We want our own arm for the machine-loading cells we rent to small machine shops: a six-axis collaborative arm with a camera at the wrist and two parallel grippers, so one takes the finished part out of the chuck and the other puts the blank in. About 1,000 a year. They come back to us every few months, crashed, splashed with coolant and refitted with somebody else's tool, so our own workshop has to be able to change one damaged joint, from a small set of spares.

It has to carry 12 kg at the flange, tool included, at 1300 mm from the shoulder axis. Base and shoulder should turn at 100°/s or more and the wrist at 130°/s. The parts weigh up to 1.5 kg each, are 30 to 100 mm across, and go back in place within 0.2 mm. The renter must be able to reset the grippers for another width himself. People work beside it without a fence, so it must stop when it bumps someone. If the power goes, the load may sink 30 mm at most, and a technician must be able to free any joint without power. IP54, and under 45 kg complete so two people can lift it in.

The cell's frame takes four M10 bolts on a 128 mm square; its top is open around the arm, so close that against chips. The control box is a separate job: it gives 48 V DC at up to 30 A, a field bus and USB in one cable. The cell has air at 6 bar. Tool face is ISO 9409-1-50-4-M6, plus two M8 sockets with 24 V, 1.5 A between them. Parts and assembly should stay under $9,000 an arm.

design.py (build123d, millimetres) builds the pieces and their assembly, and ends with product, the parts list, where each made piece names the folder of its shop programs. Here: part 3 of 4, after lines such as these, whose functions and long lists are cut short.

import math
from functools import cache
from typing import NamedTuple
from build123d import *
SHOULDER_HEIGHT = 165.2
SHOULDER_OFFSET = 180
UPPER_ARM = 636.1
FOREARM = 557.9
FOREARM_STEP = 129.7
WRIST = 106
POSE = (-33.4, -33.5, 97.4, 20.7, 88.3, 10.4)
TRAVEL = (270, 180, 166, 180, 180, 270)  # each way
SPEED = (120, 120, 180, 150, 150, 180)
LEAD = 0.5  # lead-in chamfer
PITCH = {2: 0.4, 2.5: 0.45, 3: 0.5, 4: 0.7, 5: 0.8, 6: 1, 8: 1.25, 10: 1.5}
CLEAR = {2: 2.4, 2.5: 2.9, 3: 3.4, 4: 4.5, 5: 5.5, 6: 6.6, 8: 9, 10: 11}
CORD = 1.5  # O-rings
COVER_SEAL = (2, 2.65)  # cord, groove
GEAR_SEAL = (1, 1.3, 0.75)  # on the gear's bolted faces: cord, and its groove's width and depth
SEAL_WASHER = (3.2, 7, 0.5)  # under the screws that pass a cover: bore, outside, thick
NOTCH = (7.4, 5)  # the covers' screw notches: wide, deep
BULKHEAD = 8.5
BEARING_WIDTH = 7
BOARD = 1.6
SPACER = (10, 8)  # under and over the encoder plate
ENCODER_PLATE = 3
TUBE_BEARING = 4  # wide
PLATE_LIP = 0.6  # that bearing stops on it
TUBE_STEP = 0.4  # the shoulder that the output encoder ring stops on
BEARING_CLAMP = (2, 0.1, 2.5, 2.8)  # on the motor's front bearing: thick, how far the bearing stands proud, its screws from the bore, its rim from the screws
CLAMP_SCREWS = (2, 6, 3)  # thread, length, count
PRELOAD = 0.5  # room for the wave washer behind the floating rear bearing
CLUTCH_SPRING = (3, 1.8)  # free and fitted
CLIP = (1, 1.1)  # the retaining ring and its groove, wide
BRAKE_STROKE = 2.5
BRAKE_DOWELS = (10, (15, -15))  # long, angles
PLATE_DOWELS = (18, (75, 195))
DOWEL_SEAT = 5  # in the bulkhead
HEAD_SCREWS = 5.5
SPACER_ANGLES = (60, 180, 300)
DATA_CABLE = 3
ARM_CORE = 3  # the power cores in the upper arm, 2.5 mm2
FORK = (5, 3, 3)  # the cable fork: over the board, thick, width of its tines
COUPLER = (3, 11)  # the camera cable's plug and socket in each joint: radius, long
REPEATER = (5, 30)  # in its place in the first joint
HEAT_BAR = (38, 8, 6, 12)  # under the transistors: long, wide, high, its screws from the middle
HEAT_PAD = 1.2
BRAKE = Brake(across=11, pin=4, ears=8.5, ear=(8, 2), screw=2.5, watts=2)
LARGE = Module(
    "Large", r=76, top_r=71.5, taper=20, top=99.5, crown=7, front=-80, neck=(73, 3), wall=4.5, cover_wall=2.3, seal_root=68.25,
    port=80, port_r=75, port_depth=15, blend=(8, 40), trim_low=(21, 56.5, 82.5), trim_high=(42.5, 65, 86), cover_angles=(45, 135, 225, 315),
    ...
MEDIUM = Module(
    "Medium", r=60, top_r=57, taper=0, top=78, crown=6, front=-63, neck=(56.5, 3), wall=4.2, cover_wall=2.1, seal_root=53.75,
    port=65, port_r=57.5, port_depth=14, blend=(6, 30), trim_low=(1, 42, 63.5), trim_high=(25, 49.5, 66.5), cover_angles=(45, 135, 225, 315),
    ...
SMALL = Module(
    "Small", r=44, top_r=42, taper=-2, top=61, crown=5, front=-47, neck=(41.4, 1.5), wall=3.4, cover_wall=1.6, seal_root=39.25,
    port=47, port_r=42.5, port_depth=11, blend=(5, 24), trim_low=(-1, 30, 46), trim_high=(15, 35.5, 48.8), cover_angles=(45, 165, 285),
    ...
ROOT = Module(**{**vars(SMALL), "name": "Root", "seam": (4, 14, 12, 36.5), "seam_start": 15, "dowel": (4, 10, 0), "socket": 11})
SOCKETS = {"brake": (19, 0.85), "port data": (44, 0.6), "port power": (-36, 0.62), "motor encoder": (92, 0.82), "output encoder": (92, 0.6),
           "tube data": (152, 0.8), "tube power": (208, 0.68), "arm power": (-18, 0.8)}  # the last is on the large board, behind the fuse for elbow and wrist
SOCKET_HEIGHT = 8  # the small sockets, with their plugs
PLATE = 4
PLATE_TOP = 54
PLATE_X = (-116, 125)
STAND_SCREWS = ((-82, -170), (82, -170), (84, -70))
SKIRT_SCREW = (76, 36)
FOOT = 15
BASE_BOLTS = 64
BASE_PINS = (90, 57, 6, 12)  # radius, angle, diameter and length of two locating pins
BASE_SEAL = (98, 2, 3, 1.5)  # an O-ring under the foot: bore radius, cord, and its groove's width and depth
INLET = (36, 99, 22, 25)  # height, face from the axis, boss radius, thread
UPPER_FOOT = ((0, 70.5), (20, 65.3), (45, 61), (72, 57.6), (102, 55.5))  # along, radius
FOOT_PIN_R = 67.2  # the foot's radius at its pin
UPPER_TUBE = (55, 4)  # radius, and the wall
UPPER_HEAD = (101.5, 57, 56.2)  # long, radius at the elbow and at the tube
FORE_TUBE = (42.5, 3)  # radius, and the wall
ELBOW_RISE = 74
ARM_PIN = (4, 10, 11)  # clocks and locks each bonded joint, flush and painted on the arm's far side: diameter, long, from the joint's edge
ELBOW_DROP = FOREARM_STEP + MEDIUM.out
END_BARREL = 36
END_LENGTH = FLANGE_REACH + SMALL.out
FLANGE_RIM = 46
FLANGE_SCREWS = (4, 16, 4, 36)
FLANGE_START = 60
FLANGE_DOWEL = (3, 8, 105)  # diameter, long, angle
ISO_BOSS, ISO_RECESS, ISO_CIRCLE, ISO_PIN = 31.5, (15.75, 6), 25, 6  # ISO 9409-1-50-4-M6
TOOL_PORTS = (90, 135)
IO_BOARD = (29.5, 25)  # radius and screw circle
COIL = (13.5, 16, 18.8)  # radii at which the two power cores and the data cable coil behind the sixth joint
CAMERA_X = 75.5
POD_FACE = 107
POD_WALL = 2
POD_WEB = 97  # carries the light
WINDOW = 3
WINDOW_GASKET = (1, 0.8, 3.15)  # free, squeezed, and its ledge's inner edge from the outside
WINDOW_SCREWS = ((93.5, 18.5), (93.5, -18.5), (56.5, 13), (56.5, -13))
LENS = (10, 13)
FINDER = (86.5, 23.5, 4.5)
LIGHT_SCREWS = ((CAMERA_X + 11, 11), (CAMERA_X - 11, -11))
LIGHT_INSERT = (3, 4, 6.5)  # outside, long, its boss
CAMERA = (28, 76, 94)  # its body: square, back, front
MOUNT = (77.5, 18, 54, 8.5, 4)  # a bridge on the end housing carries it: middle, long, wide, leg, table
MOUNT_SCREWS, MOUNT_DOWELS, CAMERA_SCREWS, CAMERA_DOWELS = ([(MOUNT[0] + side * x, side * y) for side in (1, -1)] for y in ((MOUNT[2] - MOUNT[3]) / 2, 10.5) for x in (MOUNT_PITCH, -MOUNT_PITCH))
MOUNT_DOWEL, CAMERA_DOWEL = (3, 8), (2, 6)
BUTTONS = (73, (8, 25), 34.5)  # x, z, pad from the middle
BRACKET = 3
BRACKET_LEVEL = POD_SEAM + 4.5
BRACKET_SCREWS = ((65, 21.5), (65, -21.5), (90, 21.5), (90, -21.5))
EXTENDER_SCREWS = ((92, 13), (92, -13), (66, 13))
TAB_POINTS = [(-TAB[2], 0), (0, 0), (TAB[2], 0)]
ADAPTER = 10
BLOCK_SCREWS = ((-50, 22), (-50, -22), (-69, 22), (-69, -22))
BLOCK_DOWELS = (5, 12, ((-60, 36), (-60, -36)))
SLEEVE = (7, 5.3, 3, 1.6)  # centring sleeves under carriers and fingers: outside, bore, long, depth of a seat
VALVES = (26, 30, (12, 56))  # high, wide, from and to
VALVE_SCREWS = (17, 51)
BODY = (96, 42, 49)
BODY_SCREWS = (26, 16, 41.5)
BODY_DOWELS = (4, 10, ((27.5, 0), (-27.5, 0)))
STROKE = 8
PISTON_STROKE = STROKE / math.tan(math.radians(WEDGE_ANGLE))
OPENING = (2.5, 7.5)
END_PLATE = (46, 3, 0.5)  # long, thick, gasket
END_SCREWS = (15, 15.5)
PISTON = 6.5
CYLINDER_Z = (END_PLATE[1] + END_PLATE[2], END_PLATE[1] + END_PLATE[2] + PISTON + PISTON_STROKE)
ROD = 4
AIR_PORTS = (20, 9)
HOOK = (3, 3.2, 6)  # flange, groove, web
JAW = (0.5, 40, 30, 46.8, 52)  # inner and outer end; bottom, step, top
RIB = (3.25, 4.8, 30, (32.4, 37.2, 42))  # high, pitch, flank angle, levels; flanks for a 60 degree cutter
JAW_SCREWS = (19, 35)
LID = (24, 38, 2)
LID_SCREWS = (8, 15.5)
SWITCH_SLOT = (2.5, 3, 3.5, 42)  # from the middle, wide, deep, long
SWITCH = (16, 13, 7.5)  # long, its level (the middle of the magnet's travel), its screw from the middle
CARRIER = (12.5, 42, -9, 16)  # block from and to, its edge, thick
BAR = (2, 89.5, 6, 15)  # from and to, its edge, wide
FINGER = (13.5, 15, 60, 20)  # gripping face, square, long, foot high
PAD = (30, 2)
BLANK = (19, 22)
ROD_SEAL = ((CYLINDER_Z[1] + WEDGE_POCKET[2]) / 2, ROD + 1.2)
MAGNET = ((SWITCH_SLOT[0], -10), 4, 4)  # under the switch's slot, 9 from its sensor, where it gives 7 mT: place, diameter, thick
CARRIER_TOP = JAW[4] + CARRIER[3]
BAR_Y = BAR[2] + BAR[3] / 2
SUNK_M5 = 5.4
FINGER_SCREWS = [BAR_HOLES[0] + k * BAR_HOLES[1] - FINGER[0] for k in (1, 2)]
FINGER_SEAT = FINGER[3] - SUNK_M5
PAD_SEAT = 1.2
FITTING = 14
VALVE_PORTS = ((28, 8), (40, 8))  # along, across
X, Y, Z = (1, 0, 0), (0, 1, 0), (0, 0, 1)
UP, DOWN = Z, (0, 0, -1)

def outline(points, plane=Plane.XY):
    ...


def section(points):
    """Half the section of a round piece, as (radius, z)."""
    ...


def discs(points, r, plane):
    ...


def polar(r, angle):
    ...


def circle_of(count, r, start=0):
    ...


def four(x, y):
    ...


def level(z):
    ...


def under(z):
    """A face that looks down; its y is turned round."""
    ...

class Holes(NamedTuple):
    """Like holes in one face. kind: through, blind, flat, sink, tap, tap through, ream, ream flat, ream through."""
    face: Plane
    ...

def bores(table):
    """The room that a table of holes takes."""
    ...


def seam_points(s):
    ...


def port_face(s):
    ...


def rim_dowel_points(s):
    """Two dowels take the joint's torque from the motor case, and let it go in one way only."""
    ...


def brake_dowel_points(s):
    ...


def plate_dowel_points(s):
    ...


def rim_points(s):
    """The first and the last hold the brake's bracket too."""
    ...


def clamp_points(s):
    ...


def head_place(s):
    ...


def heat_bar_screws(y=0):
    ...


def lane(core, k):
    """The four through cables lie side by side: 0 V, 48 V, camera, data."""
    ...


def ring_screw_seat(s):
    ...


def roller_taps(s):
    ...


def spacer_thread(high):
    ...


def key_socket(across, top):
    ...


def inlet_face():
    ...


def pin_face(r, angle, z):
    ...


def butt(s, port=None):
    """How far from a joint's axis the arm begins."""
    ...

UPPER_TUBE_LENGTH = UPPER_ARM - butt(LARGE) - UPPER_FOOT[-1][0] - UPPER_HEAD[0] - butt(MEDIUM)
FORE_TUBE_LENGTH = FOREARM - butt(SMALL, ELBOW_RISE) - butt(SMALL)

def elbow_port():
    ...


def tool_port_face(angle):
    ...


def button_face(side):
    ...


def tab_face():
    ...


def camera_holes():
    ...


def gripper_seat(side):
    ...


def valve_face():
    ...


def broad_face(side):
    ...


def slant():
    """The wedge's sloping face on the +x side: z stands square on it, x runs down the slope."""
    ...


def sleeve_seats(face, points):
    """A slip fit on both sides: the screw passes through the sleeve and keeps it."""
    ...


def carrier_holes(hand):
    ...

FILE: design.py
def make_carrier(hand):
    (x0, x1, edge, thick), (b0, b1, y0, wide) = CARRIER, BAR
    corners = [(x0, edge, LEAD), (x1, edge, LEAD), (x1, y0), (b1, y0, LEAD), (b1, y0 + wide, LEAD), (b0, y0 + wide, LEAD), (b0, y0, LEAD), (x0, y0)]
    with BuildPart() as carrier:
        with BuildSketch(level(JAW[4])) as sketch:
            add(outline([(hand * x, *rest) for x, *rest in corners]))
            fillet([v for v in sketch.vertices() if abs(v.Y - y0) < 0.01 and round(hand * v.X, 2) in (x0, x1)], 3.2)  # the cutter's radius
        extrude(amount=thick)
        add(bores(carrier_holes(hand)), mode=Mode.SUBTRACT)
    return carrier.part


def finger_holes():
    return [*[h for x, z in zip(FINGER_SCREWS, FINGER[2:]) for h in (Holes(level(z), [(x, 0)], 9.5, z - FINGER_SEAT, "flat"), Holes(level(z), [(x, 0)], CLEAR[5], z))],
            sleeve_seats(under(0), [(x, 0) for x in FINGER_SCREWS])]


def make_finger(padded=False):
    _, square, long, foot = FINGER
    toe = CARRIER[1] - FINGER[0]
    with BuildPart() as finger:
        extrude(outline([(0, 0), (toe, 0), (toe, foot, LEAD), (square, foot), (square, long, LEAD), (0, long, LEAD)], Plane.XZ), square / 2, both=True)
        if padded:
            with Locations((0, 0, long), (square, 0, long)):
                Box(2 * PAD_SEAT, square, 2 * PAD[0], mode=Mode.SUBTRACT)
        add(bores(finger_holes()), mode=Mode.SUBTRACT)
    return finger.part


def make_grip_pad():
    """A steel pad with pyramid teeth, which stand toward -x."""
    long, wide, pitch = PAD[0], FINGER[1], 2.5
    teeth = lambda span: [(0.5 * (k % 2), k * pitch / 2 - span / 2) for k in range(round(2 * span / pitch) + 1)] + [(PAD_SEAT, span / 2), (PAD_SEAT, -span / 2)]
    with BuildPart() as pad:
        extrude(outline(teeth(long), Plane.XZ), wide / 2, both=True)
        extrude(outline(teeth(wide)), long / 2, both=True, mode=Mode.INTERSECT)
    return pad.part


def make_block(x, y, z):
    with BuildPart() as block:
        Box(x, y, z)
        chamfer(block.edges(), 0.3)
    return block.part


def make_switch():
    x, wide, deep, _ = SWITCH_SLOT
    with BuildPart() as switch:
        with Locations((x, 0, 0)):
            Box(wide - 0.2, SWITCH[0], deep - 0.5, align=(Align.CENTER, Align.CENTER, Align.MAX))
        extrude(outline([(x - 1.4, -2.5), (SWITCH[2] + 2.5, -2.5, 1), (SWITCH[2] + 2.5, 2.5, 1), (x - 1.4, 2.5)]), 0.8)
        add(bores([Holes(level(0.8), [(SWITCH[2], 0)], CLEAR[2], 0.8)]), mode=Mode.SUBTRACT)
    return switch.part


def make_port_plug():
    with BuildPart() as plug:
        revolve(section([(0, -4), (2.5, -4), (2.5, 0), (3.8, 0), (3.8, 2, 0.6), (0, 2)]), Axis.Z)
        extrude(key_socket(2.5, 2), -1.5, mode=Mode.SUBTRACT)
    return plug.part


def make_fitting():
    with BuildPart() as fitting:
        revolve(section([(1.2, -4), (2.5, -4), (2.5, 0), (4, 0), (4, FITTING, 0.6), (2.05, FITTING), (2.05, 4), (1.2, 4)]), Axis.Z)
    return fitting.part


def make_valves():
    # Two 5/2 valves on a manifold, with z down from the block and x along the tool's axis
    high, wide, (start, end) = VALVES
    with BuildPart() as valves:
        with Locations(((start + end) / 2, 0, high / 2)):
            Box(end - start, wide, high)
        chamfer(valves.edges(), 1)
        extrude(discs([(x, side * y) for x, y in VALVE_PORTS for side in (1, -1)], 4, level(high)), 4)
        extrude(discs([(0, high / 2)], 6, Plane.YZ.offset(end)), 8)
        add(bores([Holes(level(high), [(x, 0) for x in VALVE_SCREWS], CLEAR[4], high)]), mode=Mode.SUBTRACT)
    return valves.part


# ---- Where everything goes
PIECES, PLACES, JOINS, JOINTS, COUPLES, DRIVES, CABLES, LOOPS = {}, {}, [], [], [], [], [], []
BODIES = {"base": []}
FLIP = Rot(180, 0, 0)


def frame(origin, x, z):
    return Plane(origin, x, z).location


def spot(place, point=(0, 0, 0)):
    return [round(v, 3) for v in (place * Pos(*point)).position]


def way(place, direction=Z):
    return [round(v, 5) for v in ((place * Pos(*direction)).position - place.position).normalized()]


def put(piece, body, *places):
    """Places copies of a piece on a body, and gives their names."""
    have = PLACES.setdefault(piece, [])
    names = [f"{piece}-{len(have) + k + 1}" for k in range(len(places))]
    have += places
    BODIES.setdefault(body, []).extend(names)
    return names


def copies(piece, shape):
    return [place * shape for place in PLACES[piece]]


def at_points(place, points, z=0):
    return [place * Pos(x, y, z) for x, y in points]


def join(some, others, kind):
    JOINS.extend([a, b, kind] for a in some for b in others)


def step(names, place=None, direction=Z, travel=40, **more):
    return {"put": names, **({"from": way(place, direction), "travel": travel} if place else {}), **more}


def group(name, steps, place=None, direction=Z, travel=40):
    """What is built aside, and then put on as one."""
    return [{"group": name, "steps": steps}, step(["@" + name], place, direction, travel)]


def made(name, material, finish, **more):
    PIECES[name] = {"folder": name.lower().replace(" ", "_").replace("/", ""), "material": material, "finish": finish, **more}
    return name


def bought(name, what, material=None, finish=None, grams=None, **more):
    PIECES[name] = {"bought": what, **{key: value for key, value in (("material", material), ("finish", finish), ("grams", grams)) if value}, **more}
    return name


def female(table):
    return [{"male": False, "d": h.d, "pitch": h.lead, "from": spot(h.face.location, (*p, 0)), "to": spot(h.face.location, (*p, -h.depth))} for h in table for p in h.points]


def male(d, long, pitch=None):
    return [{"male": True, "d": d, "pitch": pitch or PITCH[d], "from": [0, 0, 0], "to": [0, 0, -long]}]


def screws(kind, d, length, body, places):
    """All screws have a locking patch or are set with threadlocker, which also seals the piston's and the rigid rings'."""
    standard = {"Cap": "ISO4762", "Hexagon": "ISO4017", "Button": "ISO7380", "Sunk": "ISO10642"}[kind]
    return put(bought(f"{kind} screw M{d}x{length}", f"{standard} M{d}x{length}", finish="zinc steel"), body, *places)


def dowel(d, length, body, place):
    return put(bought(f"Dowel {d}x{length}", f"ISO2338 {d}x{length}"), body, place * Pos(0, 0, -length / 2))


def dowels(d, length, body, places):
    return [pin for place in places for pin in dowel(d, length, body, place)]


def seal_washers(body, places):
    return put(bought("Sealing washer", "NYLON M3"), body, *places)


def o_rings(name, bore_r, cord, body, *places):
    return put(bought(name, f"ORING {2 * bore_r:g}x{cord}", RUBBER, "black rubber"), body, *places)


def spacers(high, body, places):
    thread = [*male(3, 6), *female([Holes(level(high), [(0, 0)], 3, spacer_thread(high))])]
    return put(bought(f"Spacer {high}", f"hexagon spacer M3 x {high}, male and female", "brass C360", "brass", round(0.2 * high + 0.1, 1), threads=thread), body, *places)


GREY, DARK, PALE, BRIGHT = "#626266 paint", "#55555a plastic", "#e6e6e8 plastic", "aluminium"
SILVER, CAST, ALLOY, RUBBER = "#d4d6dc paint", "aluminium A356", "aluminium 6061-T6", "rubber NBR"

# The housing (H) and the output (O) of each joint
SIZES = (LARGE, LARGE, MEDIUM, SMALL, SMALL, SMALL)
BASE = Pos(0, 0, PLATE_TOP)
H1 = BASE * Pos(0, 0, SHOULDER_HEIGHT) * Rot(0, 0, POSE[0])
H2 = H1 * frame((SHOULDER_OFFSET, 0, 0), Z, X) * Rot(0, 0, POSE[1])
H3 = H2 * frame((UPPER_ARM, 0, 0), (-1, 0, 0), Z)
O3 = H3 * Rot(0, 0, POSE[2])
H4 = O3 * frame((-FOREARM, 0, -FOREARM_STEP), X, DOWN)
H5 = H4 * Rot(0, 0, POSE[3]) * frame((0, 0, -WRIST), Z, X)
H6 = H5 * Rot(0, 0, POSE[4]) * frame((0, 0, -WRIST), Z, X)
O6 = H6 * Rot(0, 0, POSE[5])
O1 = BASE * Pos(0, 0, SHOULDER_HEIGHT)
O2, O4, O5 = (place * port_face(s).location * Pos(0, 0, -s.out) for place, s in ((H1, LARGE), (H5, SMALL), (H6, SMALL)))
HOUSINGS, OUTPUTS = (H1, H2, H3, H4, H5, H6), (O1, O2, O3, O4, O5, O6)
END = O6 * frame((0, 0, SMALL.out), (-1, 0, 0), DOWN)
TOOL = END * Pos(0, 0, END_LENGTH)
LINKS = ("base", "shoulder", "upper arm", "forearm", "wrist 1", "wrist 2", "end module")
HOUSING_LINK = ("shoulder", "upper arm", "upper arm", "forearm", "wrist 1", "wrist 2")
OUTPUT_LINK = ("base", "shoulder", "forearm", "wrist 1", "wrist 2", "end module")


def ball_bearing(s, which, place, turning, fixed):
    (number, outside), bore, wide = s.bearings[which], (s.shaft[3], s.shaft[1], s.tube[1])[which], (BEARING_WIDTH, BEARING_WIDTH, TUBE_BEARING)[which]
    listed = s is SMALL and which < 2
    what = f"BEARING {number}" if listed else f"ball bearing {number}-2RS, {2 * bore:g} x {2 * outside:g} x {wide}"
    grams = lambda share: None if listed else round(share * 0.0193 * wide * (outside ** 2 - bore ** 2))
    inner = put(bought(f"Bearing {number} inner ring", what, "bearing steel 100Cr6", "steel", grams(0.35)), turning, place)
    return inner, put(bought(f"Bearing {number} outer ring", what, "bearing steel 100Cr6", "steel", grams(0.65)), fixed, place)


def housing(n):
    """A joint's housing with its seam band, and the washer that preloads the motor's bearings."""
    s, H, link = SIZES[n], HOUSINGS[n], HOUSING_LINK[n]
    shell = put(made(f"{s.name} housing", CAST, GREY), link, H)
    washer = put(bought(f"{s.name} preload washer", f"wave washer for a {2 * s.bearings[1][1]:g} bore, 2 high when free, {4 * s.shaft[1]} N at {PRELOAD}", "spring steel", "steel", flexible=True), link, H)
    ring = put(made(f"{s.name} seam band", RUBBER, "black rubber"), link, H)
    join(ring, shell, "press")
    return shell, [step(shell), step(washer, H, DOWN, 130), step(ring, H, DOWN)]


def brake_name(brake, part):
    return f"Brake {part}" if brake is BRAKE else f"Heavy brake {part}"


def coupler_place(n):
    """Over the board, halfway between the tube and the port's cables."""
    s, r = SIZES[n], (COUPLER if n else REPEATER)[0]
    return frame(((s.case_r + 1) / 2, lane(s.core, 2), min(s.board + BOARD + 22 + r, s.top - s.cover_wall - r - 1.2)), Y, X)


def joint(n, neighbour, shell_steps):
    """The step that sets the dowel in a joint's neighbour, those that build the joint on the bench, where it is run and calibrated, and those that close it.
    Its seam screws are captive; once it stands on its neighbour, a thin spanner runs them in under the band."""
    s, H, O, link, out, rotor = SIZES[n], HOUSINGS[n], OUTPUTS[n], HOUSING_LINK[n], OUTPUT_LINK[n], f"rotor {n + 1}"
    size, grams, name = s.name, s.grams, f"J{n + 1}"
    gear, roller, motor = f"strain wave reducer set, hat type, {s.gear}", f"crossed roller bearing {2 * s.race_r[0]:g} x {2 * s.gear_r} x {s.roller}, sealed", f"frameless servo motor {s.winding}"
    solenoid, steel = f"brake solenoid 48 V {s.brake.watts} W, its hardened {s.brake.pin} mm pin sprung out, with a tail to pull", "alloy steel 42CrMo4"
    bolts = lambda kind, sizes, body, place, z, start=0: screws(kind, *sizes[:2], body, at_points(place, circle_of(*sizes[2:], start), z))

    # The output side
    pin = dowel(*s.dowel[:2], out, O * Pos(*polar(s.seam[3], s.dowel[2]), s.out))
    flange = put(made(f"{size} output flange", ALLOY, BRIGHT), out, O)
    tube = put(made(f"{size} cable tube", "steel C45", "blackened steel"), out, O)
    guards = put(bought(f"{size} grommet", f"edge grommet for a {2 * s.tube[0]:g} bore", RUBBER, "black rubber"), out, O * Pos(0, 0, s.out - 1.5) * FLIP, O * Pos(0, 0, s.tube_end))
    seam = bolts("Hexagon", s.seam, out, O, s.out + s.ring, s.seam_start)
    rigid = put(bought(f"{size} rigid ring", gear, steel, "steel", grams["spline"]), out, O)
    inner = put(bought(f"{size} output bearing inner ring", roller, "bearing steel 100Cr6", "steel", grams["inner"]), out, O)
    outer = put(bought(f"{size} output bearing outer ring", roller, "bearing steel 100Cr6", "steel", grams["outer"], threads=female(roller_taps(s))), link, H)
    ring_screws = bolts("Cap", s.ring_screws, out, O, ring_screw_seat(s))
    hat = put(bought(f"{size} flexspline", gear, steel, "steel", grams["flex"]), link, H)
    cord, sunk = GEAR_SEAL[0], GEAR_SEAL[2] - GEAR_SEAL[0] / 2
    ring_seals = o_rings(f"{size} rigid ring seal", s.gear_seals[0], cord, out, O * Pos(0, 0, s.seat + sunk), O * Pos(0, 0, s.race - sunk))
    brim_seals = o_rings(f"{size} brim seal", s.gear_seals[1], cord, link, H * Pos(0, 0, s.hat - sunk), H * Pos(0, 0, s.case - sunk))

    shaft = put(made(f"{size} motor shaft", "steel C45", "blackened steel"), rotor, H)
    wave = put(bought(f"{size} wave generator", gear, steel, "steel", grams["generator"]), rotor, H)
    wave_screws = bolts("Cap", s.wave_screws, rotor, H * FLIP, -s.wave[0])
    tube_seal = put(bought(f"{size} tube seal", f"shaft seal {2 * s.tube[1]:g} x {2 * s.shaft[1]} x {s.tube_seal}, NBR", RUBBER, "black rubber"), rotor, H * Pos(0, 0, s.wave[0]))
    case = put(made(f"{size} motor case", ALLOY, BRIGHT), link, H)
    case_pins = dowels(*s.rim_dowels[:2], link, at_points(H, rim_dowel_points(s), s.rim))
    seal = put(bought(f"{size} lip seal", f"shaft seal {2 * s.shaft[4]} x {2 * s.seal[0]:g} x {s.seal[1]}, NBR", RUBBER, "black rubber"), link, H * Pos(0, 0, s.case) * Pos(0, 0, -s.seal[1]))
    front_inner, front_outer = ball_bearing(s, 0, H * Pos(0, 0, s.bearing), rotor, link)  # pressed in by one sleeve on both rings
    clamp = put(made(f"{size} bearing clamp", "stainless steel 304", "stainless steel"), link, H * Pos(0, 0, s.clamp))
    clamp_screws = screws("Sunk", *CLAMP_SCREWS[:2], link, at_points(H, clamp_points(s), s.clamp + BEARING_CLAMP[0] - 0.06))
    rear_inner, rear_outer = ball_bearing(s, 1, H * Pos(0, 0, s.rim), rotor, link)  # pressed on by its inner ring; it floats in the housing
    stator = put(bought(f"{size} stator", motor, "steel DC01", "copper", grams["stator"]), link, H)
    magnets = put(bought(f"{size} rotor", motor, "steel DC01", "nickel", grams["rotor"]), rotor, H)
    case_screws = bolts("Cap", s.case_screws, link, H, s.case + s.case_flange, 180 / s.case_screws[2])
    bulkhead = s.rim + BULKHEAD
    rim_screws = screws("Cap", *s.rim_screws, link, at_points(H, rim_points(s)[1:5], bulkhead))

    # Brake, encoders and board
    washer = put(bought(f"{size} friction washer", f"friction washer, {2 * s.shaft[1]} bore", "phosphor bronze", "bronze"), rotor, H)
    wheel = put(made(f"{size} ratchet wheel", "steel C45", "blackened steel"), f"ratchet {n + 1}", H * Pos(0, 0, s.wheel))
    spring = put(bought(f"{size} wave spring", f"wave spring of several turns, {2 * s.shaft[1]} bore, {CLUTCH_SPRING[0]} high when free, {s.clutch} N at {CLUTCH_SPRING[1]}", "spring steel", "steel", flexible=True), rotor, H)
    motor_ring = put(bought(f"{size} motor encoder ring", f"magnetic encoder ring on a hub with a flat, {2 * s.shaft[1]} x {2 * s.encoder_r:g}", "stainless steel 430", "dark grey plastic"), rotor, H)
    clip = put(bought(f"{size} retaining ring", f"retaining ring for a {2 * s.shaft[1]} shaft, {CLIP[0]} thick", "spring steel", "steel", flexible=True), rotor, H)
    output_ring = put(bought(f"{size} output encoder ring", f"absolute magnetic encoder ring on a hub with a ground bore, {2 * (s.tube[1] - TUBE_STEP):g} x {2 * s.encoder_r:g}", "stainless steel 430", "dark grey plastic"), out, O)
    posts, deck_top = [polar(s.spacer_circle, a) for a in SPACER_ANGLES], s.plate + ENCODER_PLATE
    low, high = spacers(SPACER[0], link, at_points(H, posts, bulkhead)), spacers(SPACER[1], link, at_points(H, posts, deck_top))
    plate = put(made(f"{size} encoder plate", "aluminium 5052-H32", BRIGHT), link, H * Pos(0, 0, s.plate))
    brake_pins, plate_pins = (dowels(s.pins, long, link, at_points(H, points, bulkhead - DOWEL_SEAT + long / 2)) for long, points in ((BRAKE_DOWELS[0], brake_dowel_points(s)), (PLATE_DOWELS[0], plate_dowel_points(s))))
    tube_inner, tube_outer = ball_bearing(s, 2, H * Pos(0, 0, s.plate + PLATE_LIP), out, link)
    heads, pair = H * head_place(s), [(0, HEAD_SCREWS), (0, -HEAD_SCREWS)]
    motor_head = put(bought("Motor encoder head", "magnetic encoder read head, 3.3 V, 17 bit", "PBT-GF30", "green plastic", 1, threads=female([Holes(level(2), pair, 2, 2)])), link, heads * Pos(0, 0, s.plate - 2))
    output_head = put(bought("Output encoder head", "absolute magnetic encoder read head, 3.3 V, 20 bit", "PBT-GF30", "green plastic", 1), link, heads * Pos(0, 0, deck_top))
    head_screws = screws("Cap", 2, 8, link, at_points(heads, pair, deck_top + 2))
    bracket = put(made(f"{size} brake bracket", ALLOY, BRIGHT), link, H * Pos(0, 0, bulkhead))
    bracket_screws = screws("Cap", s.rim_screws[0], s.brake_screw, link, at_points(H, rim_points(s)[::5], s.plate))
    brake, weight = H * Pos(s.pin_circle, 0, s.plate), round(0.09 * s.brake.across ** 2)
    coil = (put(bought(brake_name(s.brake, "solenoid"), solenoid, "steel DC01", "zinc steel", weight), link, brake)
            + put(bought(brake_name(s.brake, "pin"), solenoid, "bearing steel 100Cr6", "steel", round(weight / 6)), f"brake pin {n + 1}", brake))
    coil_screws = screws("Cap", s.brake.screw, 6 if s is SMALL else 8, link, at_points(brake, [(0, s.brake.ears), (0, -s.brake.ears)], s.brake.ear[1]))
    sensors = [step(plate), step(tube_inner + tube_outer, H), step(motor_head, H, DOWN), step(output_head, H), step(head_screws, H)]
    if s is not SMALL:
        under_bridge = H * Pos(0, s.bridge, deck_top)
        bar = put(made("Heat bar", ALLOY, BRIGHT), link, under_bridge)
        pad = put(bought("Thermal pad", f"insulating thermal pad {HEAT_BAR[0]} x {HEAT_BAR[1]} x {HEAT_PAD}, 5 W/m K, adhesive on one side", "silicone", "grey plastic"), link, under_bridge * Pos(0, 0, HEAT_BAR[2] + HEAT_PAD / 2))
        join(pad, bar, "glue")
        sensors += [step(bar, H), step(screws("Cap", 3, 8, link, at_points(under_bridge * FLIP, heat_bar_screws(), ENCODER_PLATE)), H, DOWN), step(pad, H)]
    board = put(made(f"{size} drive board", "FR4", "green"), link, H * Pos(0, 0, s.board))
    board_screws = screws("Cap", 3, 6, link, at_points(H, posts[::2], s.board + BOARD))
    fork_post = spacers(FORK[0], link, at_points(H, posts[1:2], s.board + BOARD))
    fork = put(made(f"{size} cable fork", "acetal (POM)", "black plastic"), link, H * Pos(0, 0, s.board + BOARD + FORK[0]))
    fork_screw = screws("Cap", 3, 6, link, at_points(H, posts[1:2], s.board + BOARD + FORK[0] + FORK[1]))
    in_line = ("Camera lead coupler", "in-line plug and socket on the screened USB cable, 5 ways, latching", 1) if n else ("USB repeater", "in-line USB 2.0 repeater, 5 V 0.1 A, with latching plugs", 4)
    coupler = put(bought(*in_line[:2], "PA6", "black plastic", in_line[2]), link, H * coupler_place(n))

    # The cover
    trim = put(made(f"{size} trim band", "PC-ABS", PALE), link, H)
    cover_seal = o_rings(f"{size} cover seal", s.seal_root, COVER_SEAL[0], link, H * Pos(0, 0, s.groove))  # greased
    cover = put(made(f"{size} cover", "PC-ABS", DARK), link, H)
    notches = at_points(H, [polar(s.cover_circle, a) for a in s.cover_angles], s.top - NOTCH[1])
    cover_washers, cover_screws = seal_washers(link, notches), screws("Cap", 3, 8, link, [place * Pos(0, 0, SEAL_WASHER[2]) for place in notches])

    join(pin, neighbour, "press")
    join(flange + guards + output_ring, tube, "press")
    join(front_inner + rear_inner, shaft, "press")
    join(tube_seal, wave, "press")
    join(magnets, shaft, "glue")
    join(seal + front_outer + case_pins, case, "press")
    join(stator, case, "glue")
    join(tube_outer, plate, "press")
    join(brake_pins + plate_pins, shell_steps[0]["put"], "press")

    axis = {"at": spot(H), "axis": way(H)}
    JOINTS.append({"name": name, "type": "hinge", "on": LINKS[n], "moves": LINKS[n + 1], **axis, "range": [round(-TRAVEL[n] - POSE[n], 1), round(TRAVEL[n] - POSE[n], 1)]})
    JOINTS.append({"name": rotor, "type": "hinge", "on": link, "moves": rotor, **axis})
    JOINTS.append({"name": f"slip clutch {n + 1}", "type": "hinge", "on": rotor, "moves": f"ratchet {n + 1}", **axis, "holds_by": spring + wheel})
    JOINTS.append({"name": f"brake {n + 1}", "type": "slide", "on": link, "moves": f"brake pin {n + 1}", "at": spot(brake), "axis": way(H, DOWN), "range": [0, BRAKE_STROKE], "holds_by": coil})
    COUPLES.append({"follows": rotor, "drive": name, "ratio": s.ratio * (1 if link == LINKS[n] else -1), "between": wave + (rigid if link == LINKS[n] else hat), "unit": True})
    DRIVES.append({"joint": name, "by": stator + magnets, "rated": s.rated, "peak": s.peak, "speed": SPEED[n], "brake": True})

    far = s.tube_end - s.out + 10
    bench = [step(case), step(case_pins, H), step(seal, H, DOWN), step(shaft, H, DOWN, far),
             *[step(part, H, Z, 100) for part in (front_inner + front_outer, clamp, clamp_screws, stator, magnets, rear_inner + rear_outer)], step(wave, H, DOWN), step(wave_screws, H, DOWN), step(tube_seal, H, DOWN)]
    module = [step(flange), step(tube, O, DOWN, far), step(guards[:1], O, DOWN), step(seam, O), *[step(part, O, Z, far) for part in (ring_seals[:1], rigid, ring_seals[1:], inner + outer)],
              step(ring_screws, O, Z, 60), *[step(part, O, Z, far) for part in (brim_seals[:1], hat, brim_seals[1:])], *group(f"{name} motor", bench, H, Z, far), step(case_screws, H),
              *group(f"{name} housing", [*shell_steps, step(brake_pins + plate_pins, H, Z, 100)], H, Z, 140),
              *[step(part, H, Z, 100) for part in (rim_screws, washer, wheel, spring, motor_ring, clip, bracket, bracket_screws, coil, coil_screws, low)], *group(f"{name} sensors", sensors, H, Z, 90),
              *[step(part, H, Z, 80) for part in (high, output_ring, guards[1:], board, board_screws, fork_post, fork, fork_screw, coupler)]]
    return step(pin, O), module, [step(trim, H, Z, 90), step(cover_seal, H, Z, 10), step(cover, H, Z, 70), step(cover_washers, H, Z, 20), step(cover_screws, H, Z, 20)]


def arm_end(s, port, body, neighbour):
    """An arm flange on a port, with its screws and band."""
    pin = dowel(*s.dowel[:2], body, port * Pos(*polar(s.seam[3], s.dowel[2])))
    flange = put(made(f"{s.name} arm flange", ALLOY, GREY), body, port)
    bolts = screws("Hexagon", s.seam[0], s.arm_screw, body, at_points(port, seam_points(s), s.arm_ring[0]))
    ring = put(made(f"{(SMALL if s is ROOT else s).name} arm band", RUBBER, "black rubber"), body, port)
    join(pin, neighbour, "press")
    join(ring, flange, "press")
    return flange, [step(pin, port), step(flange, port), step(bolts, port, Z, 60), step(ring, port)]


def arm_pin(body, place, r, angle, z, inner):
    """The step that drives a pin through a bonded joint while the adhesive is wet."""
    face = place * pin_face(r, angle, z).location
    pin = put(bought("Arm pin", f"ISO2338 {ARM_PIN[0]}x{ARM_PIN[1]}", finish=GREY), body, face * Pos(0, 0, -ARM_PIN[1]))
    join(pin, inner, "press")
    return step(pin, face, Z, 20)


def mounting():
    plate = put(made("Mounting plate", "stainless steel 304", "stainless steel"), "base", Pos())
    sheet = put(made("Notch sheet", RUBBER, "black rubber"), "base", BASE)
    join(sheet, plate, "glue")
    base = put(made("Base", CAST, SILVER), "base", BASE)
    seal = o_rings("Base seal", *BASE_SEAL[:2], "base", BASE * Pos(0, 0, BASE_SEAL[3] - BASE_SEAL[1] / 2))
    points = four(BASE_BOLTS, BASE_BOLTS)
    washers = put(bought("Washer M10", "ISO7089 M10"), "base", *at_points(BASE, points, FOOT))
    # The four bolts pass through the plate into the cell's frame, which takes the arm's 353 N m; the plate is only its cover
    bolts = put(bought("Base bolt", "ISO4762 M10x35", finish="zinc steel", hosted=True), "base", *at_points(BASE, points, FOOT + 2))
    pins = [pin for point in circle_of(2, *BASE_PINS[:2]) for pin in dowel(*BASE_PINS[2:], "base", BASE * Pos(*point, BASE_PINS[3] / 2 - PLATE))]
    join(pins, plate, "press")
    port, skirt = BASE * inlet_face().location, frame((PLATE_X[0], *SKIRT_SCREW), Y, (-1, 0, 0))
    inlet = put(bought("Arm connector", "circular connector M25, 48 V 30 A with field bus and USB, plugged", "PA6-GF30", "black plastic", 70, threads=male(INLET[3], 12, 1.5)), "base", port)
    stand = put(bought("Stand screw", "ISO7380 M6x12", finish="zinc steel", hosted=True), "base", *at_points(BASE, STAND_SCREWS), skirt)
    return base, [step(plate), step(stand[:-1], BASE), step(stand[-1:], skirt), step(sheet, BASE), step(pins, BASE), *group("base", [step(base), step(seal, BASE, DOWN)], BASE), step(washers, BASE, Z, 60), step(bolts, BASE, Z, 60), step(inlet, port)]


def end_module(shell_rear):
    """What goes into the end housing, and the camera."""
    body, pod, (d, long, count, r) = "end module", END * Pos(CAMERA_X, 0, 0), FLANGE_SCREWS
    steps, places = [], [END * tool_port_face(a).location for a in TOOL_PORTS]
    for place in places:
        steps.append(step(put(bought("Tool socket", "M8 socket 24 V 1.5 A with its cap", "PA6-GF30", "black plastic", 4, threads=male(8, 8, 1)), body, place), place))
    for face in (END * button_face(side).location for side in (1, -1)):
        steps.append(step(put(bought("Button", "push button M12, 24 V 0.1 A, IP65", "stainless steel 304", "chrome", 6, threads=male(12, 13, 1)), body, *at_points(face, [(z, 0) for z in BUTTONS[1]])), face))

    bracket = put(made("Extender bracket", "aluminium 5052-H32", BRIGHT), body, END)
    top = BRACKET_LEVEL + BRACKET
    steps += [step(bracket, END), step(screws("Cap", 3, 8, body, at_points(END, BRACKET_SCREWS, top)), END), step(spacers(SPACER[1], body, at_points(END, EXTENDER_SCREWS, top)), END),
              step(put(made("Extender board", "FR4", "green"), body, END * Pos(0, 0, top + SPACER[1])), END), step(screws("Cap", 3, 6, body, at_points(END, EXTENDER_SCREWS, top + SPACER[1] + BOARD)), END)]
    mount, mount_pins = put(made("Camera mount", ALLOY, BRIGHT), body, END), dowels(*MOUNT_DOWEL, body, at_points(END, MOUNT_DOWELS, BRACKET_LEVEL))
    camera = put(bought("Camera", "USB camera module, 5 megapixels, autofocus from 100 mm, with a strobe output, 5 V 1.5 W", "PC", "black plastic", 25, threads=female(camera_holes()[:1])), body, END)
    camera_pins = dowels(*CAMERA_DOWEL, body, at_points(END, CAMERA_DOWELS, CAMERA[1]))
    camera_screws = screws("Cap", 2, 8, body, [place * FLIP for place in at_points(END, CAMERA_SCREWS, CAMERA[1] - MOUNT[4])])
    join(mount_pins, shell_rear, "press")
    join(camera_pins, mount, "press")
    steps += [step(mount_pins, END), *group("camera", [step(mount), step(camera_pins, END), step(camera, END), step(camera_screws, END, DOWN)], END),
              step(screws("Cap", 3, 40, body, at_points(END, MOUNT_SCREWS, CAMERA[1])), END, Z, 60),
              step(put(bought("Shell seal", f"O-ring 60 x {CORD} NBR, round the spigot", RUBBER, "black rubber"), body, END), END, Z, 10)]

    shell = put(made("Camera shell", "PC-ABS", "#e2e2e6 plastic"), body, END)
    # The inserts stand proud of their bosses: the window is clamped on them, and squeezes its gasket by a fifth
    inserts = put(bought("Insert M2.5", "INSERT M2.5x4"), body, *at_points(END, WINDOW_SCREWS, POD_FACE - WINDOW))
    inserts += put(bought("Insert M2", f"INSERT M2x{LIGHT_INSERT[1]}"), body, *at_points(END, LIGHT_SCREWS, POD_WEB + POD_WALL))
    lights = put(made("Light board", "FR4", "black"), body, pod * Pos(0, 0, POD_WEB + POD_WALL))
    light_screws = screws("Cap", 2, 5, body, at_points(END, LIGHT_SCREWS, POD_WEB + POD_WALL + BOARD))
    gasket = put(made("Window gasket", RUBBER, "black rubber"), body, END * Pos(0, 0, POD_FACE - WINDOW - WINDOW_GASKET[1]))
    window = put(made("Camera window", "acrylic", "#18181a clear"), body, END * Pos(0, 0, POD_FACE - WINDOW))
    bezel = put(made("Lens bezel", ALLOY, BRIGHT), body, pod * Pos(0, 0, POD_FACE))
    seal = o_rings("Lens seal", LENS[0], CORD, body, pod * Pos(0, 0, POD_FACE - 1.8))  # all that the camera feels of the shell
    finder = put(bought("Light guide", "panel light guide, 7 mm", "PC", "grey plastic"), body, END * Pos(*FINDER[:2], POD_FACE))
    face_screws = screws("Cap", 2.5, 6, body, at_points(END, WINDOW_SCREWS, POD_FACE))
    tab = END * tab_face().location
    join(inserts, shell, "press")  # knurled, and pressed in hot
    join(bezel + finder, window, "glue")
    steps += [*group("shell", [step(shell), step(inserts, END), step(lights, END), step(light_screws, END)], END, Z, 80),
              step(seal_washers(body, at_points(tab, TAB_POINTS)), tab, Z, 15), step(screws("Button", 3, 10, body, at_points(tab, TAB_POINTS, SEAL_WASHER[2])), tab, Z, 15),
              step(seal, END), step(gasket, END), *group("light window", [step(window), step(bezel + finder, END)], END), step(face_screws, END)]

    flange = put(made("Tool flange", ALLOY, BRIGHT), body, END)
    ring = put(bought("Light ring", "LED status ring 24 V 1 W", "PC", "#f0f0f0 plastic", 4), body, END)
    rear, posts = END * under(END_BARREL - 2).location, [polar(IO_BOARD[1], a + 30) for a in SPACER_ANGLES]
    top, clamp_at = SPACER[1] + BOARD, rear * Rot(0, 0, SPACER_ANGLES[0] + 30)
    clamp = put(bought("Cable clamp", "hinged clamp for a flat bundle of cables 8 x 3", "PA6", "black plastic"), body, clamp_at * Pos(0, 0, top + SPACER[0]))
    io = [step(flange), step(ring, rear), step(spacers(SPACER[1], body, at_points(rear, posts)), rear), step(put(made("IO board", "FR4", "green"), body, rear * Pos(0, 0, SPACER[1])), rear),
          step(screws("Cap", 3, 6, body, at_points(rear, posts[1:], top)), rear), step(spacers(SPACER[0], body, at_points(rear, posts[:1], top)), rear), step(clamp, rear),
          step(screws("Cap", 3, 8, body, at_points(rear, posts[:1], top + SMALL.plug - DATA_CABLE / 2)), rear)]
    join(ring, flange, "glue")
    pin = dowel(*FLANGE_DOWEL[:2], body, END * Pos(*polar(r, FLANGE_DOWEL[2]), END_BARREL))
    join(pin, shell_rear, "press")
    steps += [step(pin, END), *group("tool flange", io, END), step(screws("Cap", d, long, body, at_points(END, circle_of(count, r, FLANGE_START), FLANGE_RIM - d - 0.2)), END)]
    pin = dowel(ISO_PIN, 12, body, TOOL * Pos(ISO_CIRCLE, 0))
    join(pin, flange, "press")
    return steps + [step(pin, TOOL)]


def sleeves(body, places):
    return put(bought("Centring sleeve", f"centring sleeve {SLEEVE[0]} x {SLEEVE[1]} x {SLEEVE[2]}", "stainless steel 420", "steel"), body, *[place * Pos(0, 0, -SLEEVE[3]) for place in places])


def gripper(side, label, opening, padded, block):
    """The steps that build a gripper and screw it to the block, and those for its fingers. Guides and hooks are greased."""
    G, fixed, moving = TOOL * gripper_seat(side).location, "end module", f"piston {label}"
    lift = opening / STROKE * PISTON_STROKE
    P = G * Pos(0, 0, lift)
    body = put(made("Gripper body", ALLOY, "#8f8662 anodised aluminium"), fixed, G)
    rod_seal = o_rings("Rod seal", ROD, CORD, fixed, G * Pos(0, 0, ROD_SEAL[0]))
    wedge = put(made("Wedge hook", "alloy steel 42CrMo4", "blackened steel"), moving, P)
    piston = put(made("Piston", ALLOY, BRIGHT), moving, P)
    seal = put(bought("Piston seal", "O-ring 28 x 1.5 NBR, in an oval groove", RUBBER, "black rubber"), moving, P)
    magnet = put(bought("Piston magnet", f"MAGNET {MAGNET[1]}x{MAGNET[2]}"), moving, P * Pos(*MAGNET[0], CYLINDER_Z[0] + PISTON - MAGNET[2]))
    piston_screw = screws("Sunk", 4, 12, moving, [P * Pos(0, 0, CYLINDER_Z[0] + 0.12) * FLIP])
    gasket = put(made("Gasket", RUBBER, "black rubber"), fixed, G * Pos(0, 0, END_PLATE[1]))
    plate = put(made("End plate", ALLOY, BRIGHT), fixed, G)
    plate_screws = screws("Sunk", 3, 8, fixed, at_points(G * FLIP, four(*END_SCREWS), -0.09))
    lid = put(made("Guide lid", "stainless steel 304", "stainless steel"), fixed, G * Pos(0, 0, BODY[2] - LID[2]))
    lid_screws = screws("Sunk", 2, 5, fixed, at_points(G, four(*LID_SCREWS), BODY[2] - 0.06))
    ports = [(x, AIR_PORTS[1]) for x in (AIR_PORTS[0], -AIR_PORTS[0])]
    top, bottom = (G * broad_face(face).location for face in (-1, 1))
    plugs = put(bought("Port plug", "screw plug M5 with its seal", "brass C360", "nickel", 1.5, threads=male(5, 4)), fixed, *at_points(top, ports))
    fittings = put(bought("Air fitting", "push-in fitting M5, 4 mm tube", "brass C360", "brass", 4, threads=male(5, 4)), fixed, *at_points(bottom, ports))
    switch = put(bought("Piston switch", "magnetic switch for a 3 mm slot, two taught points, 24 V 50 mA", "PA6", "black plastic", 1), fixed, top * Pos(0, SWITCH[1]))
    switch_screw = screws("Cap", 2, 4, fixed, [top * Pos(SWITCH[2], SWITCH[1], 0.8)])
    join(magnet, piston, "glue")
    JOINTS.append({"name": f"gripper {label}", "type": "slide", "on": fixed, "moves": moving, "at": spot(P), "axis": way(G), "range": [round(-lift, 2), round(PISTON_STROKE - lift, 2)]})
    DRIVES.append({"joint": f"gripper {label}", "by": body + piston, "rated": 405, "peak": 435, "speed": 240, "brake": False})  # 6 bar on 678 mm2 to shut, on 728 to open

    jaws, fingers = [], []
    for k, hand in enumerate((1, -1)):
        name, J = f"jaw {label}{k + 1}", G * Pos(hand * opening, 0, 0)
        turned = J * Rot(0, 0, 90 - 90 * hand)
        jaws.append(put(made("Base jaw", "alloy steel 42CrMo4", "blackened steel"), name, turned))
        carrier = put(made("Right finger carrier" if hand > 0 else "Left finger carrier", ALLOY, BRIGHT), name, J)
        F = turned * Pos(FINGER[0], hand * BAR_Y, CARRIER_TOP)
        finger = put(made("Padded finger" if padded else "Finger", ALLOY, BRIGHT), name, F)
        on_jaw, on_bar = [(x, 0) for x in JAW_SCREWS], [(x, 0) for x in FINGER_SCREWS]
        fingers += [step(sleeves(name, at_points(turned, on_jaw, JAW[4])), G), step(carrier, G), step(screws("Cap", 5, 20, name, at_points(turned, on_jaw, CARRIER_TOP - SUNK_M5)), G),
                    step(sleeves(name, at_points(F, on_bar)), G), step(finger, G), step(screws("Cap", 5, 25, name, at_points(F, on_bar, FINGER_SEAT)), G, Z, 80)]
        if padded:
            middle = F * Pos(FINGER[1] / 2, 0, FINGER[2] - PAD[0] / 2)
            pads = put(bought("Grip pad", "serrated gripper pad 15 x 30", "tool steel O1", "#8a8782 paint"), name, *[middle * Rot(0, 0, turn) * Pos(-FINGER[1] / 2, 0) for turn in (0, 180)])
            join(pads, finger, "glue")  # bonded in a seat whose shoulder takes the push
            fingers.append(step(pads, G))
        JOINTS.append({"name": name, "type": "slide", "on": fixed, "moves": name, "at": spot(J, (0, 0, RIB[3][1])), "axis": way(turned, X)})
        LOOPS.append({"between": [name, moving], "type": "slot", "at": spot(P * Rot(0, 0, 90 - 90 * hand) * slant().location, (8, 0, -HOOK[0] / 2)), "axis": way(G, Y), "along": way(turned * slant().location, X)})
    if not padded:
        blank = put(bought("Blank", "aluminium blank 32 x 19 x 22", ALLOY, "#eeeef2 paint", prop=True), f"jaw {label}1", G * Pos(0, BAR[2] + BLANK[0] / 2, CARRIER_TOP + FINGER[2] - BLANK[1] / 2))
        fingers.append(step(blank, G))
    slide_in = [{"put": jaw, "from": way(G, (hand, 0, 0)), "travel": 50} for jaw, hand in zip(jaws, (1, -1))]
    drawn_out = {jaw[0]: [round(24 * v, 2) for v in way(G, (hand, 0, 0))] for jaw, hand in zip(jaws, (1, -1))}  # the jaws hook in as the wedge comes down
    build = [step(body), step(rod_seal, G, DOWN), *slide_in, step(wedge, G, Z, 50, aside=drawn_out), *group(f"piston {label} set", [step(piston), step(magnet, G), step(seal, G)], G, DOWN), step(piston_screw, G, DOWN),
             step(gasket, G, DOWN), step(plate, G, DOWN), step(plate_screws, G, DOWN), step(lid, G), step(lid_screws, G), step(plugs, top), step(fittings, bottom), step(switch, top), step(switch_screw, top)]
    pins = [pin for place in at_points(G, BODY_DOWELS[2]) for pin in dowel(*BODY_DOWELS[:2], fixed, place)]
    join(pins, block, "press")
    return [step(pins, G), *group(f"gripper {label} set", build, G), step(screws("Cap", 4, 50, fixed, at_points(G, four(*BODY_SCREWS[:2]), BODY_SCREWS[2])), G, Z, 70), *fingers]


def air_ways():
    """From the fittings to the room under the open gripper's piston, and to that over the shut one's."""
    x, z = AIR_PORTS
    rooms = [(side, TOOL * gripper_seat(-side).location, room) for side, room in ((1, CYLINDER_Z[0] + 4), (-1, CYLINDER_Z[1] - 3))]
    return [{"of": "air", "bar": 6, "in": spot(G, (side * x, BODY[1] / 2 + 3, z)), "out": spot(G, (side * 8, 6, room)), "bore": 1.2} for side, G, room in rooms]


def tool():
    body, rear, valve = "end module", TOOL * FLIP, TOOL * valve_face().location
    block = put(made("Centre block", ALLOY, "#161618 anodised aluminium"), body, TOOL)
    pins = [pin for place in at_points(TOOL, BLOCK_DOWELS[2], ADAPTER) for pin in dowel(*BLOCK_DOWELS[:2], body, place)]
    join(pins, block, "press")
    steps = [step(block), step(pins, rear), step(put(made("Adapter", ALLOY, "#6d6a70 anodised aluminium"), body, TOOL), rear), step(screws("Cap", 6, 20, body, at_points(rear, BLOCK_SCREWS)), rear),
             step(put(bought("Valves", "valve terminal, two bistable 5/2 valves with two solenoids each, 24 V 1 W, 6 bar, with sensor inputs", "PA6-GF30", "black plastic", 110), body, valve), valve),
             step(screws("Cap", 4, 35, body, at_points(valve, [(x, 0) for x in VALVE_SCREWS], VALVES[0])), valve)]
    return [*group("tool holder", steps, TOOL), step(screws("Cap", 6, 12, body, at_points(TOOL, circle_of(4, ISO_CIRCLE, 45), ADAPTER - 6.2)), TOOL),
            *gripper(1, "A", OPENING[0], False, block), *gripper(-1, "B", OPENING[1], True, block)]


# Straps: along the arm, and the angle at which hose and cable lie under them
STRAPS = ((254, -31), (472, -73), (210, 0))
UPPER_AXIS, FORE_AXIS = H2 * frame((0, 0, 0), Y, X), O3 * frame((0, 0, -FOREARM_STEP), Y, (-1, 0, 0))

def build():
    """Places all copies, and gives the order of assembly."""
    shells, shell_steps = zip(*[housing(n) for n in range(6)])
    base, order = mounting()
    elbow = put(made("Elbow", CAST, "#b4b6bc paint"), "forearm", O3 * Pos(0, 0, MEDIUM.out))
    end = put(made("End housing", CAST, SILVER), "end module", END)
    pins, modules, covers = zip(*[joint(n, neighbour, shell_steps[n]) for n, neighbour in enumerate((base, shells[0], elbow, shells[4], shells[5], end))])
    for n in (0, 1):
        order += [pins[n], *group(f"J{n + 1} module", modules[n], HOUSINGS[n])]

    foot_at = UPPER_AXIS * Pos(0, 0, butt(LARGE))
    shoulder_flange, shoulder_steps = arm_end(LARGE, H2 * port_face(LARGE).location, "upper arm", shells[1])
    elbow_flange, elbow_steps = arm_end(MEDIUM, H3 * port_face(MEDIUM).location, "upper arm", shells[2])
    foot = put(made("Upper arm foot", CAST, GREY), "upper arm", foot_at)
    tube = put(made("Upper arm tube", ALLOY, GREY), "upper arm", foot_at * Pos(0, 0, UPPER_FOOT[-1][0]))
    head = put(made("Upper arm head", ALLOY, GREY), "upper arm", UPPER_AXIS * Pos(0, 0, UPPER_ARM - butt(MEDIUM)) * FLIP)
    join(foot, shoulder_flange + tube, "glue")
    join(head, elbow_flange + tube, "glue")
    tube_at, head_at = butt(LARGE) + UPPER_FOOT[-1][0], UPPER_ARM - butt(MEDIUM)
    pin = lambda r, z, inner: arm_pin("upper arm", UPPER_AXIS, r, LARGE.pin_angle, z, inner)
    order += [*shoulder_steps, step(foot, UPPER_AXIS), pin(FOOT_PIN_R, butt(LARGE) + ARM_PIN[2], shoulder_flange), step(tube, UPPER_AXIS), pin(UPPER_TUBE[0], tube_at + ARM_PIN[2], foot),
              step(head, UPPER_AXIS), pin(UPPER_TUBE[0], tube_at + UPPER_TUBE_LENGTH - ARM_PIN[2], head),
              *group("J3 module", modules[2] + elbow_steps, UPPER_AXIS), pin(UPPER_HEAD[1] - 0.1, head_at - ARM_PIN[2], elbow_flange),
              *group("elbow", [step(elbow), pins[2]], H3, DOWN)]

    root_flange, root_steps = arm_end(ROOT, O3 * Pos(0, 0, MEDIUM.out) * elbow_port().location, "forearm", elbow)
    wrist_flange, wrist_steps = arm_end(SMALL, H4 * port_face(SMALL).location, "forearm", shells[3])
    tube_at = butt(ROOT, ELBOW_RISE)
    tube = put(made("Forearm tube", ALLOY, GREY), "forearm", FORE_AXIS * Pos(0, 0, tube_at))
    join(tube, root_flange + wrist_flange, "glue")
    pin = lambda z, inner: arm_pin("forearm", FORE_AXIS, FORE_TUBE[0], SMALL.pin_angle, tube_at + z, inner)
    order += [*root_steps, step(tube, FORE_AXIS), pin(ARM_PIN[2], root_flange), *group("J4 module", modules[3] + wrist_steps, FORE_AXIS), pin(FORE_TUBE_LENGTH - ARM_PIN[2], wrist_flange)]
    for n, name, steps in ((3, "J5 module", modules[4]), (4, "J6 module", modules[5]), (5, "end housing", [step(end)])):
        order += group(name, [*steps, pins[n]], HOUSINGS[n], DOWN)
    order += end_module(end) + [s for cover in covers for s in cover] + tool()

    strap = lambda name: bought(name, "hook-and-loop strap, 22 wide", "fabric", "black fabric", 6, flexible=True)
    places = [axis * Pos(0, 0, along) * Rot(0, 0, angle) for axis, (along, angle) in zip((UPPER_AXIS, UPPER_AXIS, FORE_AXIS), STRAPS)]
    straps = put(strap("Lower strap"), "upper arm", places[0]) + put(strap("Upper strap"), "upper arm", places[1]) + put(strap("Forearm strap"), "forearm", places[2])
    for name, arm in zip(straps, (["Upper arm tube-1"], head, tube)):
        join([name], arm, "tie")
    return order + [step(straps, in_place="wound")]


# ---- Cables
HOSE, TOOL_CABLE, ARM_CABLE, AIR_TUBE = 6, 5, 14, 4
BASE_LOOP = (48, 24)  # radius, level
COIL_CENTRE = (-6.6, 11)  # of the first half turn
BLUE, BLACK = "#0a78e6 plastic", "black rubber"


def knot(body, place, point, direction):
    return [body, spot(place, point), way(place, direction)]


def backward(knots):
    return [[body, point, [-v for v in direction]] for body, point, direction in knots[::-1]]


def cable(d, finish, *runs):
    CABLES.append({"d": d, "finish": finish, "through": [k for run in runs for k in run]})


def socket(s, name, high=SOCKET_HEIGHT):
    angle, share = SOCKETS[name]
    return (*polar(share * s.case_r, angle), s.board + BOARD + high)


def bow(body, place, start, end, top):
    """Up from start, over the top, and down to end."""
    return [knot(body, place, start, UP), knot(body, place, ((start[0] + end[0]) / 2, (start[1] + end[1]) / 2, top), (end[0] - start[0], end[1] - start[1], 0)), knot(body, place, end, DOWN)]


def twist(first, last, centre):
    """Knots between two that lie beside one straight axis, so that the cables wind round each other and don't cross."""
    axis = Axis(centre, first[2])
    a, b = (Vector(k[1]) - axis.position for k in (first, last))
    along = [v.dot(axis.direction) for v in (a, b)]
    a, b = a - axis.direction * along[0], b - axis.direction * along[1]
    turn = math.degrees(math.atan2(a.cross(b).dot(axis.direction) + 0.05, a.dot(b)))
    beside = lambda t: a.rotate(Axis((0, 0, 0), axis.direction), turn * t) * (1 - t + t * b.length / a.length) if a.length > 0.1 else a
    return [[k[0], [round(v, 3) for v in axis.position + axis.direction * (along[0] + t * (along[1] - along[0])) + beside(t)], first[2]] for k, t in ((first, 1 / 3), (last, 2 / 3))]


def into_plug(body, place, start, plug, beside):
    """Up from start, round a bend, and level into an angled plug."""
    heading = Vector(plug[0] - start[0], plug[1] - start[1]).normalized()
    aside, rise = Vector(-heading.Y, heading.X) * beside, plug[2] - start[2]
    corner, end = Vector(start) + heading * rise + Vector(0, 0, rise), Vector(plug) + aside - heading * 3
    return [knot(body, place, start, UP), *[knot(body, place, tuple(p), tuple(heading)) for p in ((corner, end) if (end - corner).dot(heading) > 12 else (end,))]]


def through_tube(n, y, mouth):
    """From the output flange's mouth up the cable tube to the board's level. mouth: a frame whose y the lanes follow there."""
    s, H, link = SIZES[n], HOUSINGS[n], HOUSING_LINK[n]
    first = [OUTPUT_LINK[n], [round(v, 3) for v in Vector(spot(H, (0, 0, s.out + 1))) + Vector(way(mouth, Y)) * y], way(H)]
    last = knot(link, H, (0, y, s.board + BOARD + SOCKET_HEIGHT), UP)
    return [first, *twist(first, last, spot(H)), last]


def through_port(n, y):
    """From the side port up past the motor case and through the bulkhead's window, to the board's level."""
    s, H, link = SIZES[n], HOUSINGS[n], HOUSING_LINK[n]
    x = s.case_r + 1.5 + max(s.core, DATA_CABLE) / 2
    bend = s.port + 1 - x
    return [knot(link, H, (x + bend, y, 0), (-1, 0, 0)), knot(link, H, (x, y, bend), UP), knot(link, H, (x - 2, y, s.board + BOARD + SOCKET_HEIGHT), UP)]


def base_loop(y):
    """One slack turn in the base, which shares the first joint's twist."""
    r, z = BASE_LOOP
    rows = (((-INLET[1] + 13.5, y, INLET[0]), X), ((y - r - 8, -r / 2, INLET[0]), (0.5, -1, 0)), ((0, y - r, z), X), ((r - y, 0, z), Y), ((0, r - y, z), (-1, 0, 0)),
            ((-r / 2, r - y, z), (-1, 0, 0)), ((y - r, r / 2, z), (0, -1, 0)), ((-r / 2, y, z), X), ((0, y, z + r / 2), UP))
    return [knot("base", BASE, *row) for row in rows]


def chain(k):
    """The way of one of the four through cables. Each run goes from a board's level to the next one's."""
    large, arm, small = (lane(core, k) for core in (LARGE.core, ARM_CORE, SMALL.core))
    runs = [base_loop(large) + through_tube(0, large, BASE), backward(through_port(0, large))[:-1] + through_tube(1, large, H1)]
    a, b = backward(through_port(1, arm)), through_port(2, arm)
    runs.append(a + twist(a[-1], b[0], spot(H2)) + b)
    a, b = [knot("forearm", O3, (-x, small, -FOREARM_STEP), (-1, 0, 0)) for x in (ELBOW_DROP, 100)], through_port(3, small)
    runs.append(backward(through_tube(2, small, O3)) + a + twist(a[-1], b[0], spot(H4)) + b)
    runs += [backward(through_tube(n, small, HOUSINGS[n + 1])) + through_port(n + 1, small)[1:] for n in (3, 4)]
    return runs + [backward(through_tube(5, -small, END))]


def coil(r, y):
    """From the sixth joint's tube, a slack turn that shares its twist, and through the clamp."""
    z, (x0, y0) = IO_LEVEL - SMALL.plug, COIL_CENTRE
    wide = r + x0 - 0.3
    rows = (((x0 - 1.5 * (r > COIL[1]), y, z), (-1, 0, 0)), ((x0 - wide, y0, z), Y), ((x0, y0 + wide, z), X), ((r, 0, z), (0, -1, 0)), ((3, -r, z), (-1, 0, 0)), ((-3, -r, z), (-1, 0, 0)))
    return [knot("end module", END, *row) for row in rows]


def service_loop(angle, r, z, end):
    """A turn of a thin lead, so that it can be plugged in with the tool flange held clear."""
    place = END * Rot(0, 0, angle)
    return [*[knot("end module", place, (13 + x, y, z), (y, -x, 0)) for x, y in (polar(r, a) for a in (270, 180, 90, 0))], knot("end module", END, end, UP)]


IO_SOCKETS = {"power": (-9, 9), "data": (-20, 4), "port 1": (5, -19), "port 2": (-9, -17), "ring": (-13, -5.5), "buttons": (12, 15)}  # on the board, which faces the wrist
IO_LEVEL = END_BARREL - 2 - SPACER[1] - BOARD
EXTENDER_SOCKETS = {"in": (80, 6), "camera": (MOUNT[0], 0), "light": (92, 0)}
EXTENDER_LEVEL = BRACKET_LEVEL + BRACKET + SPACER[1]
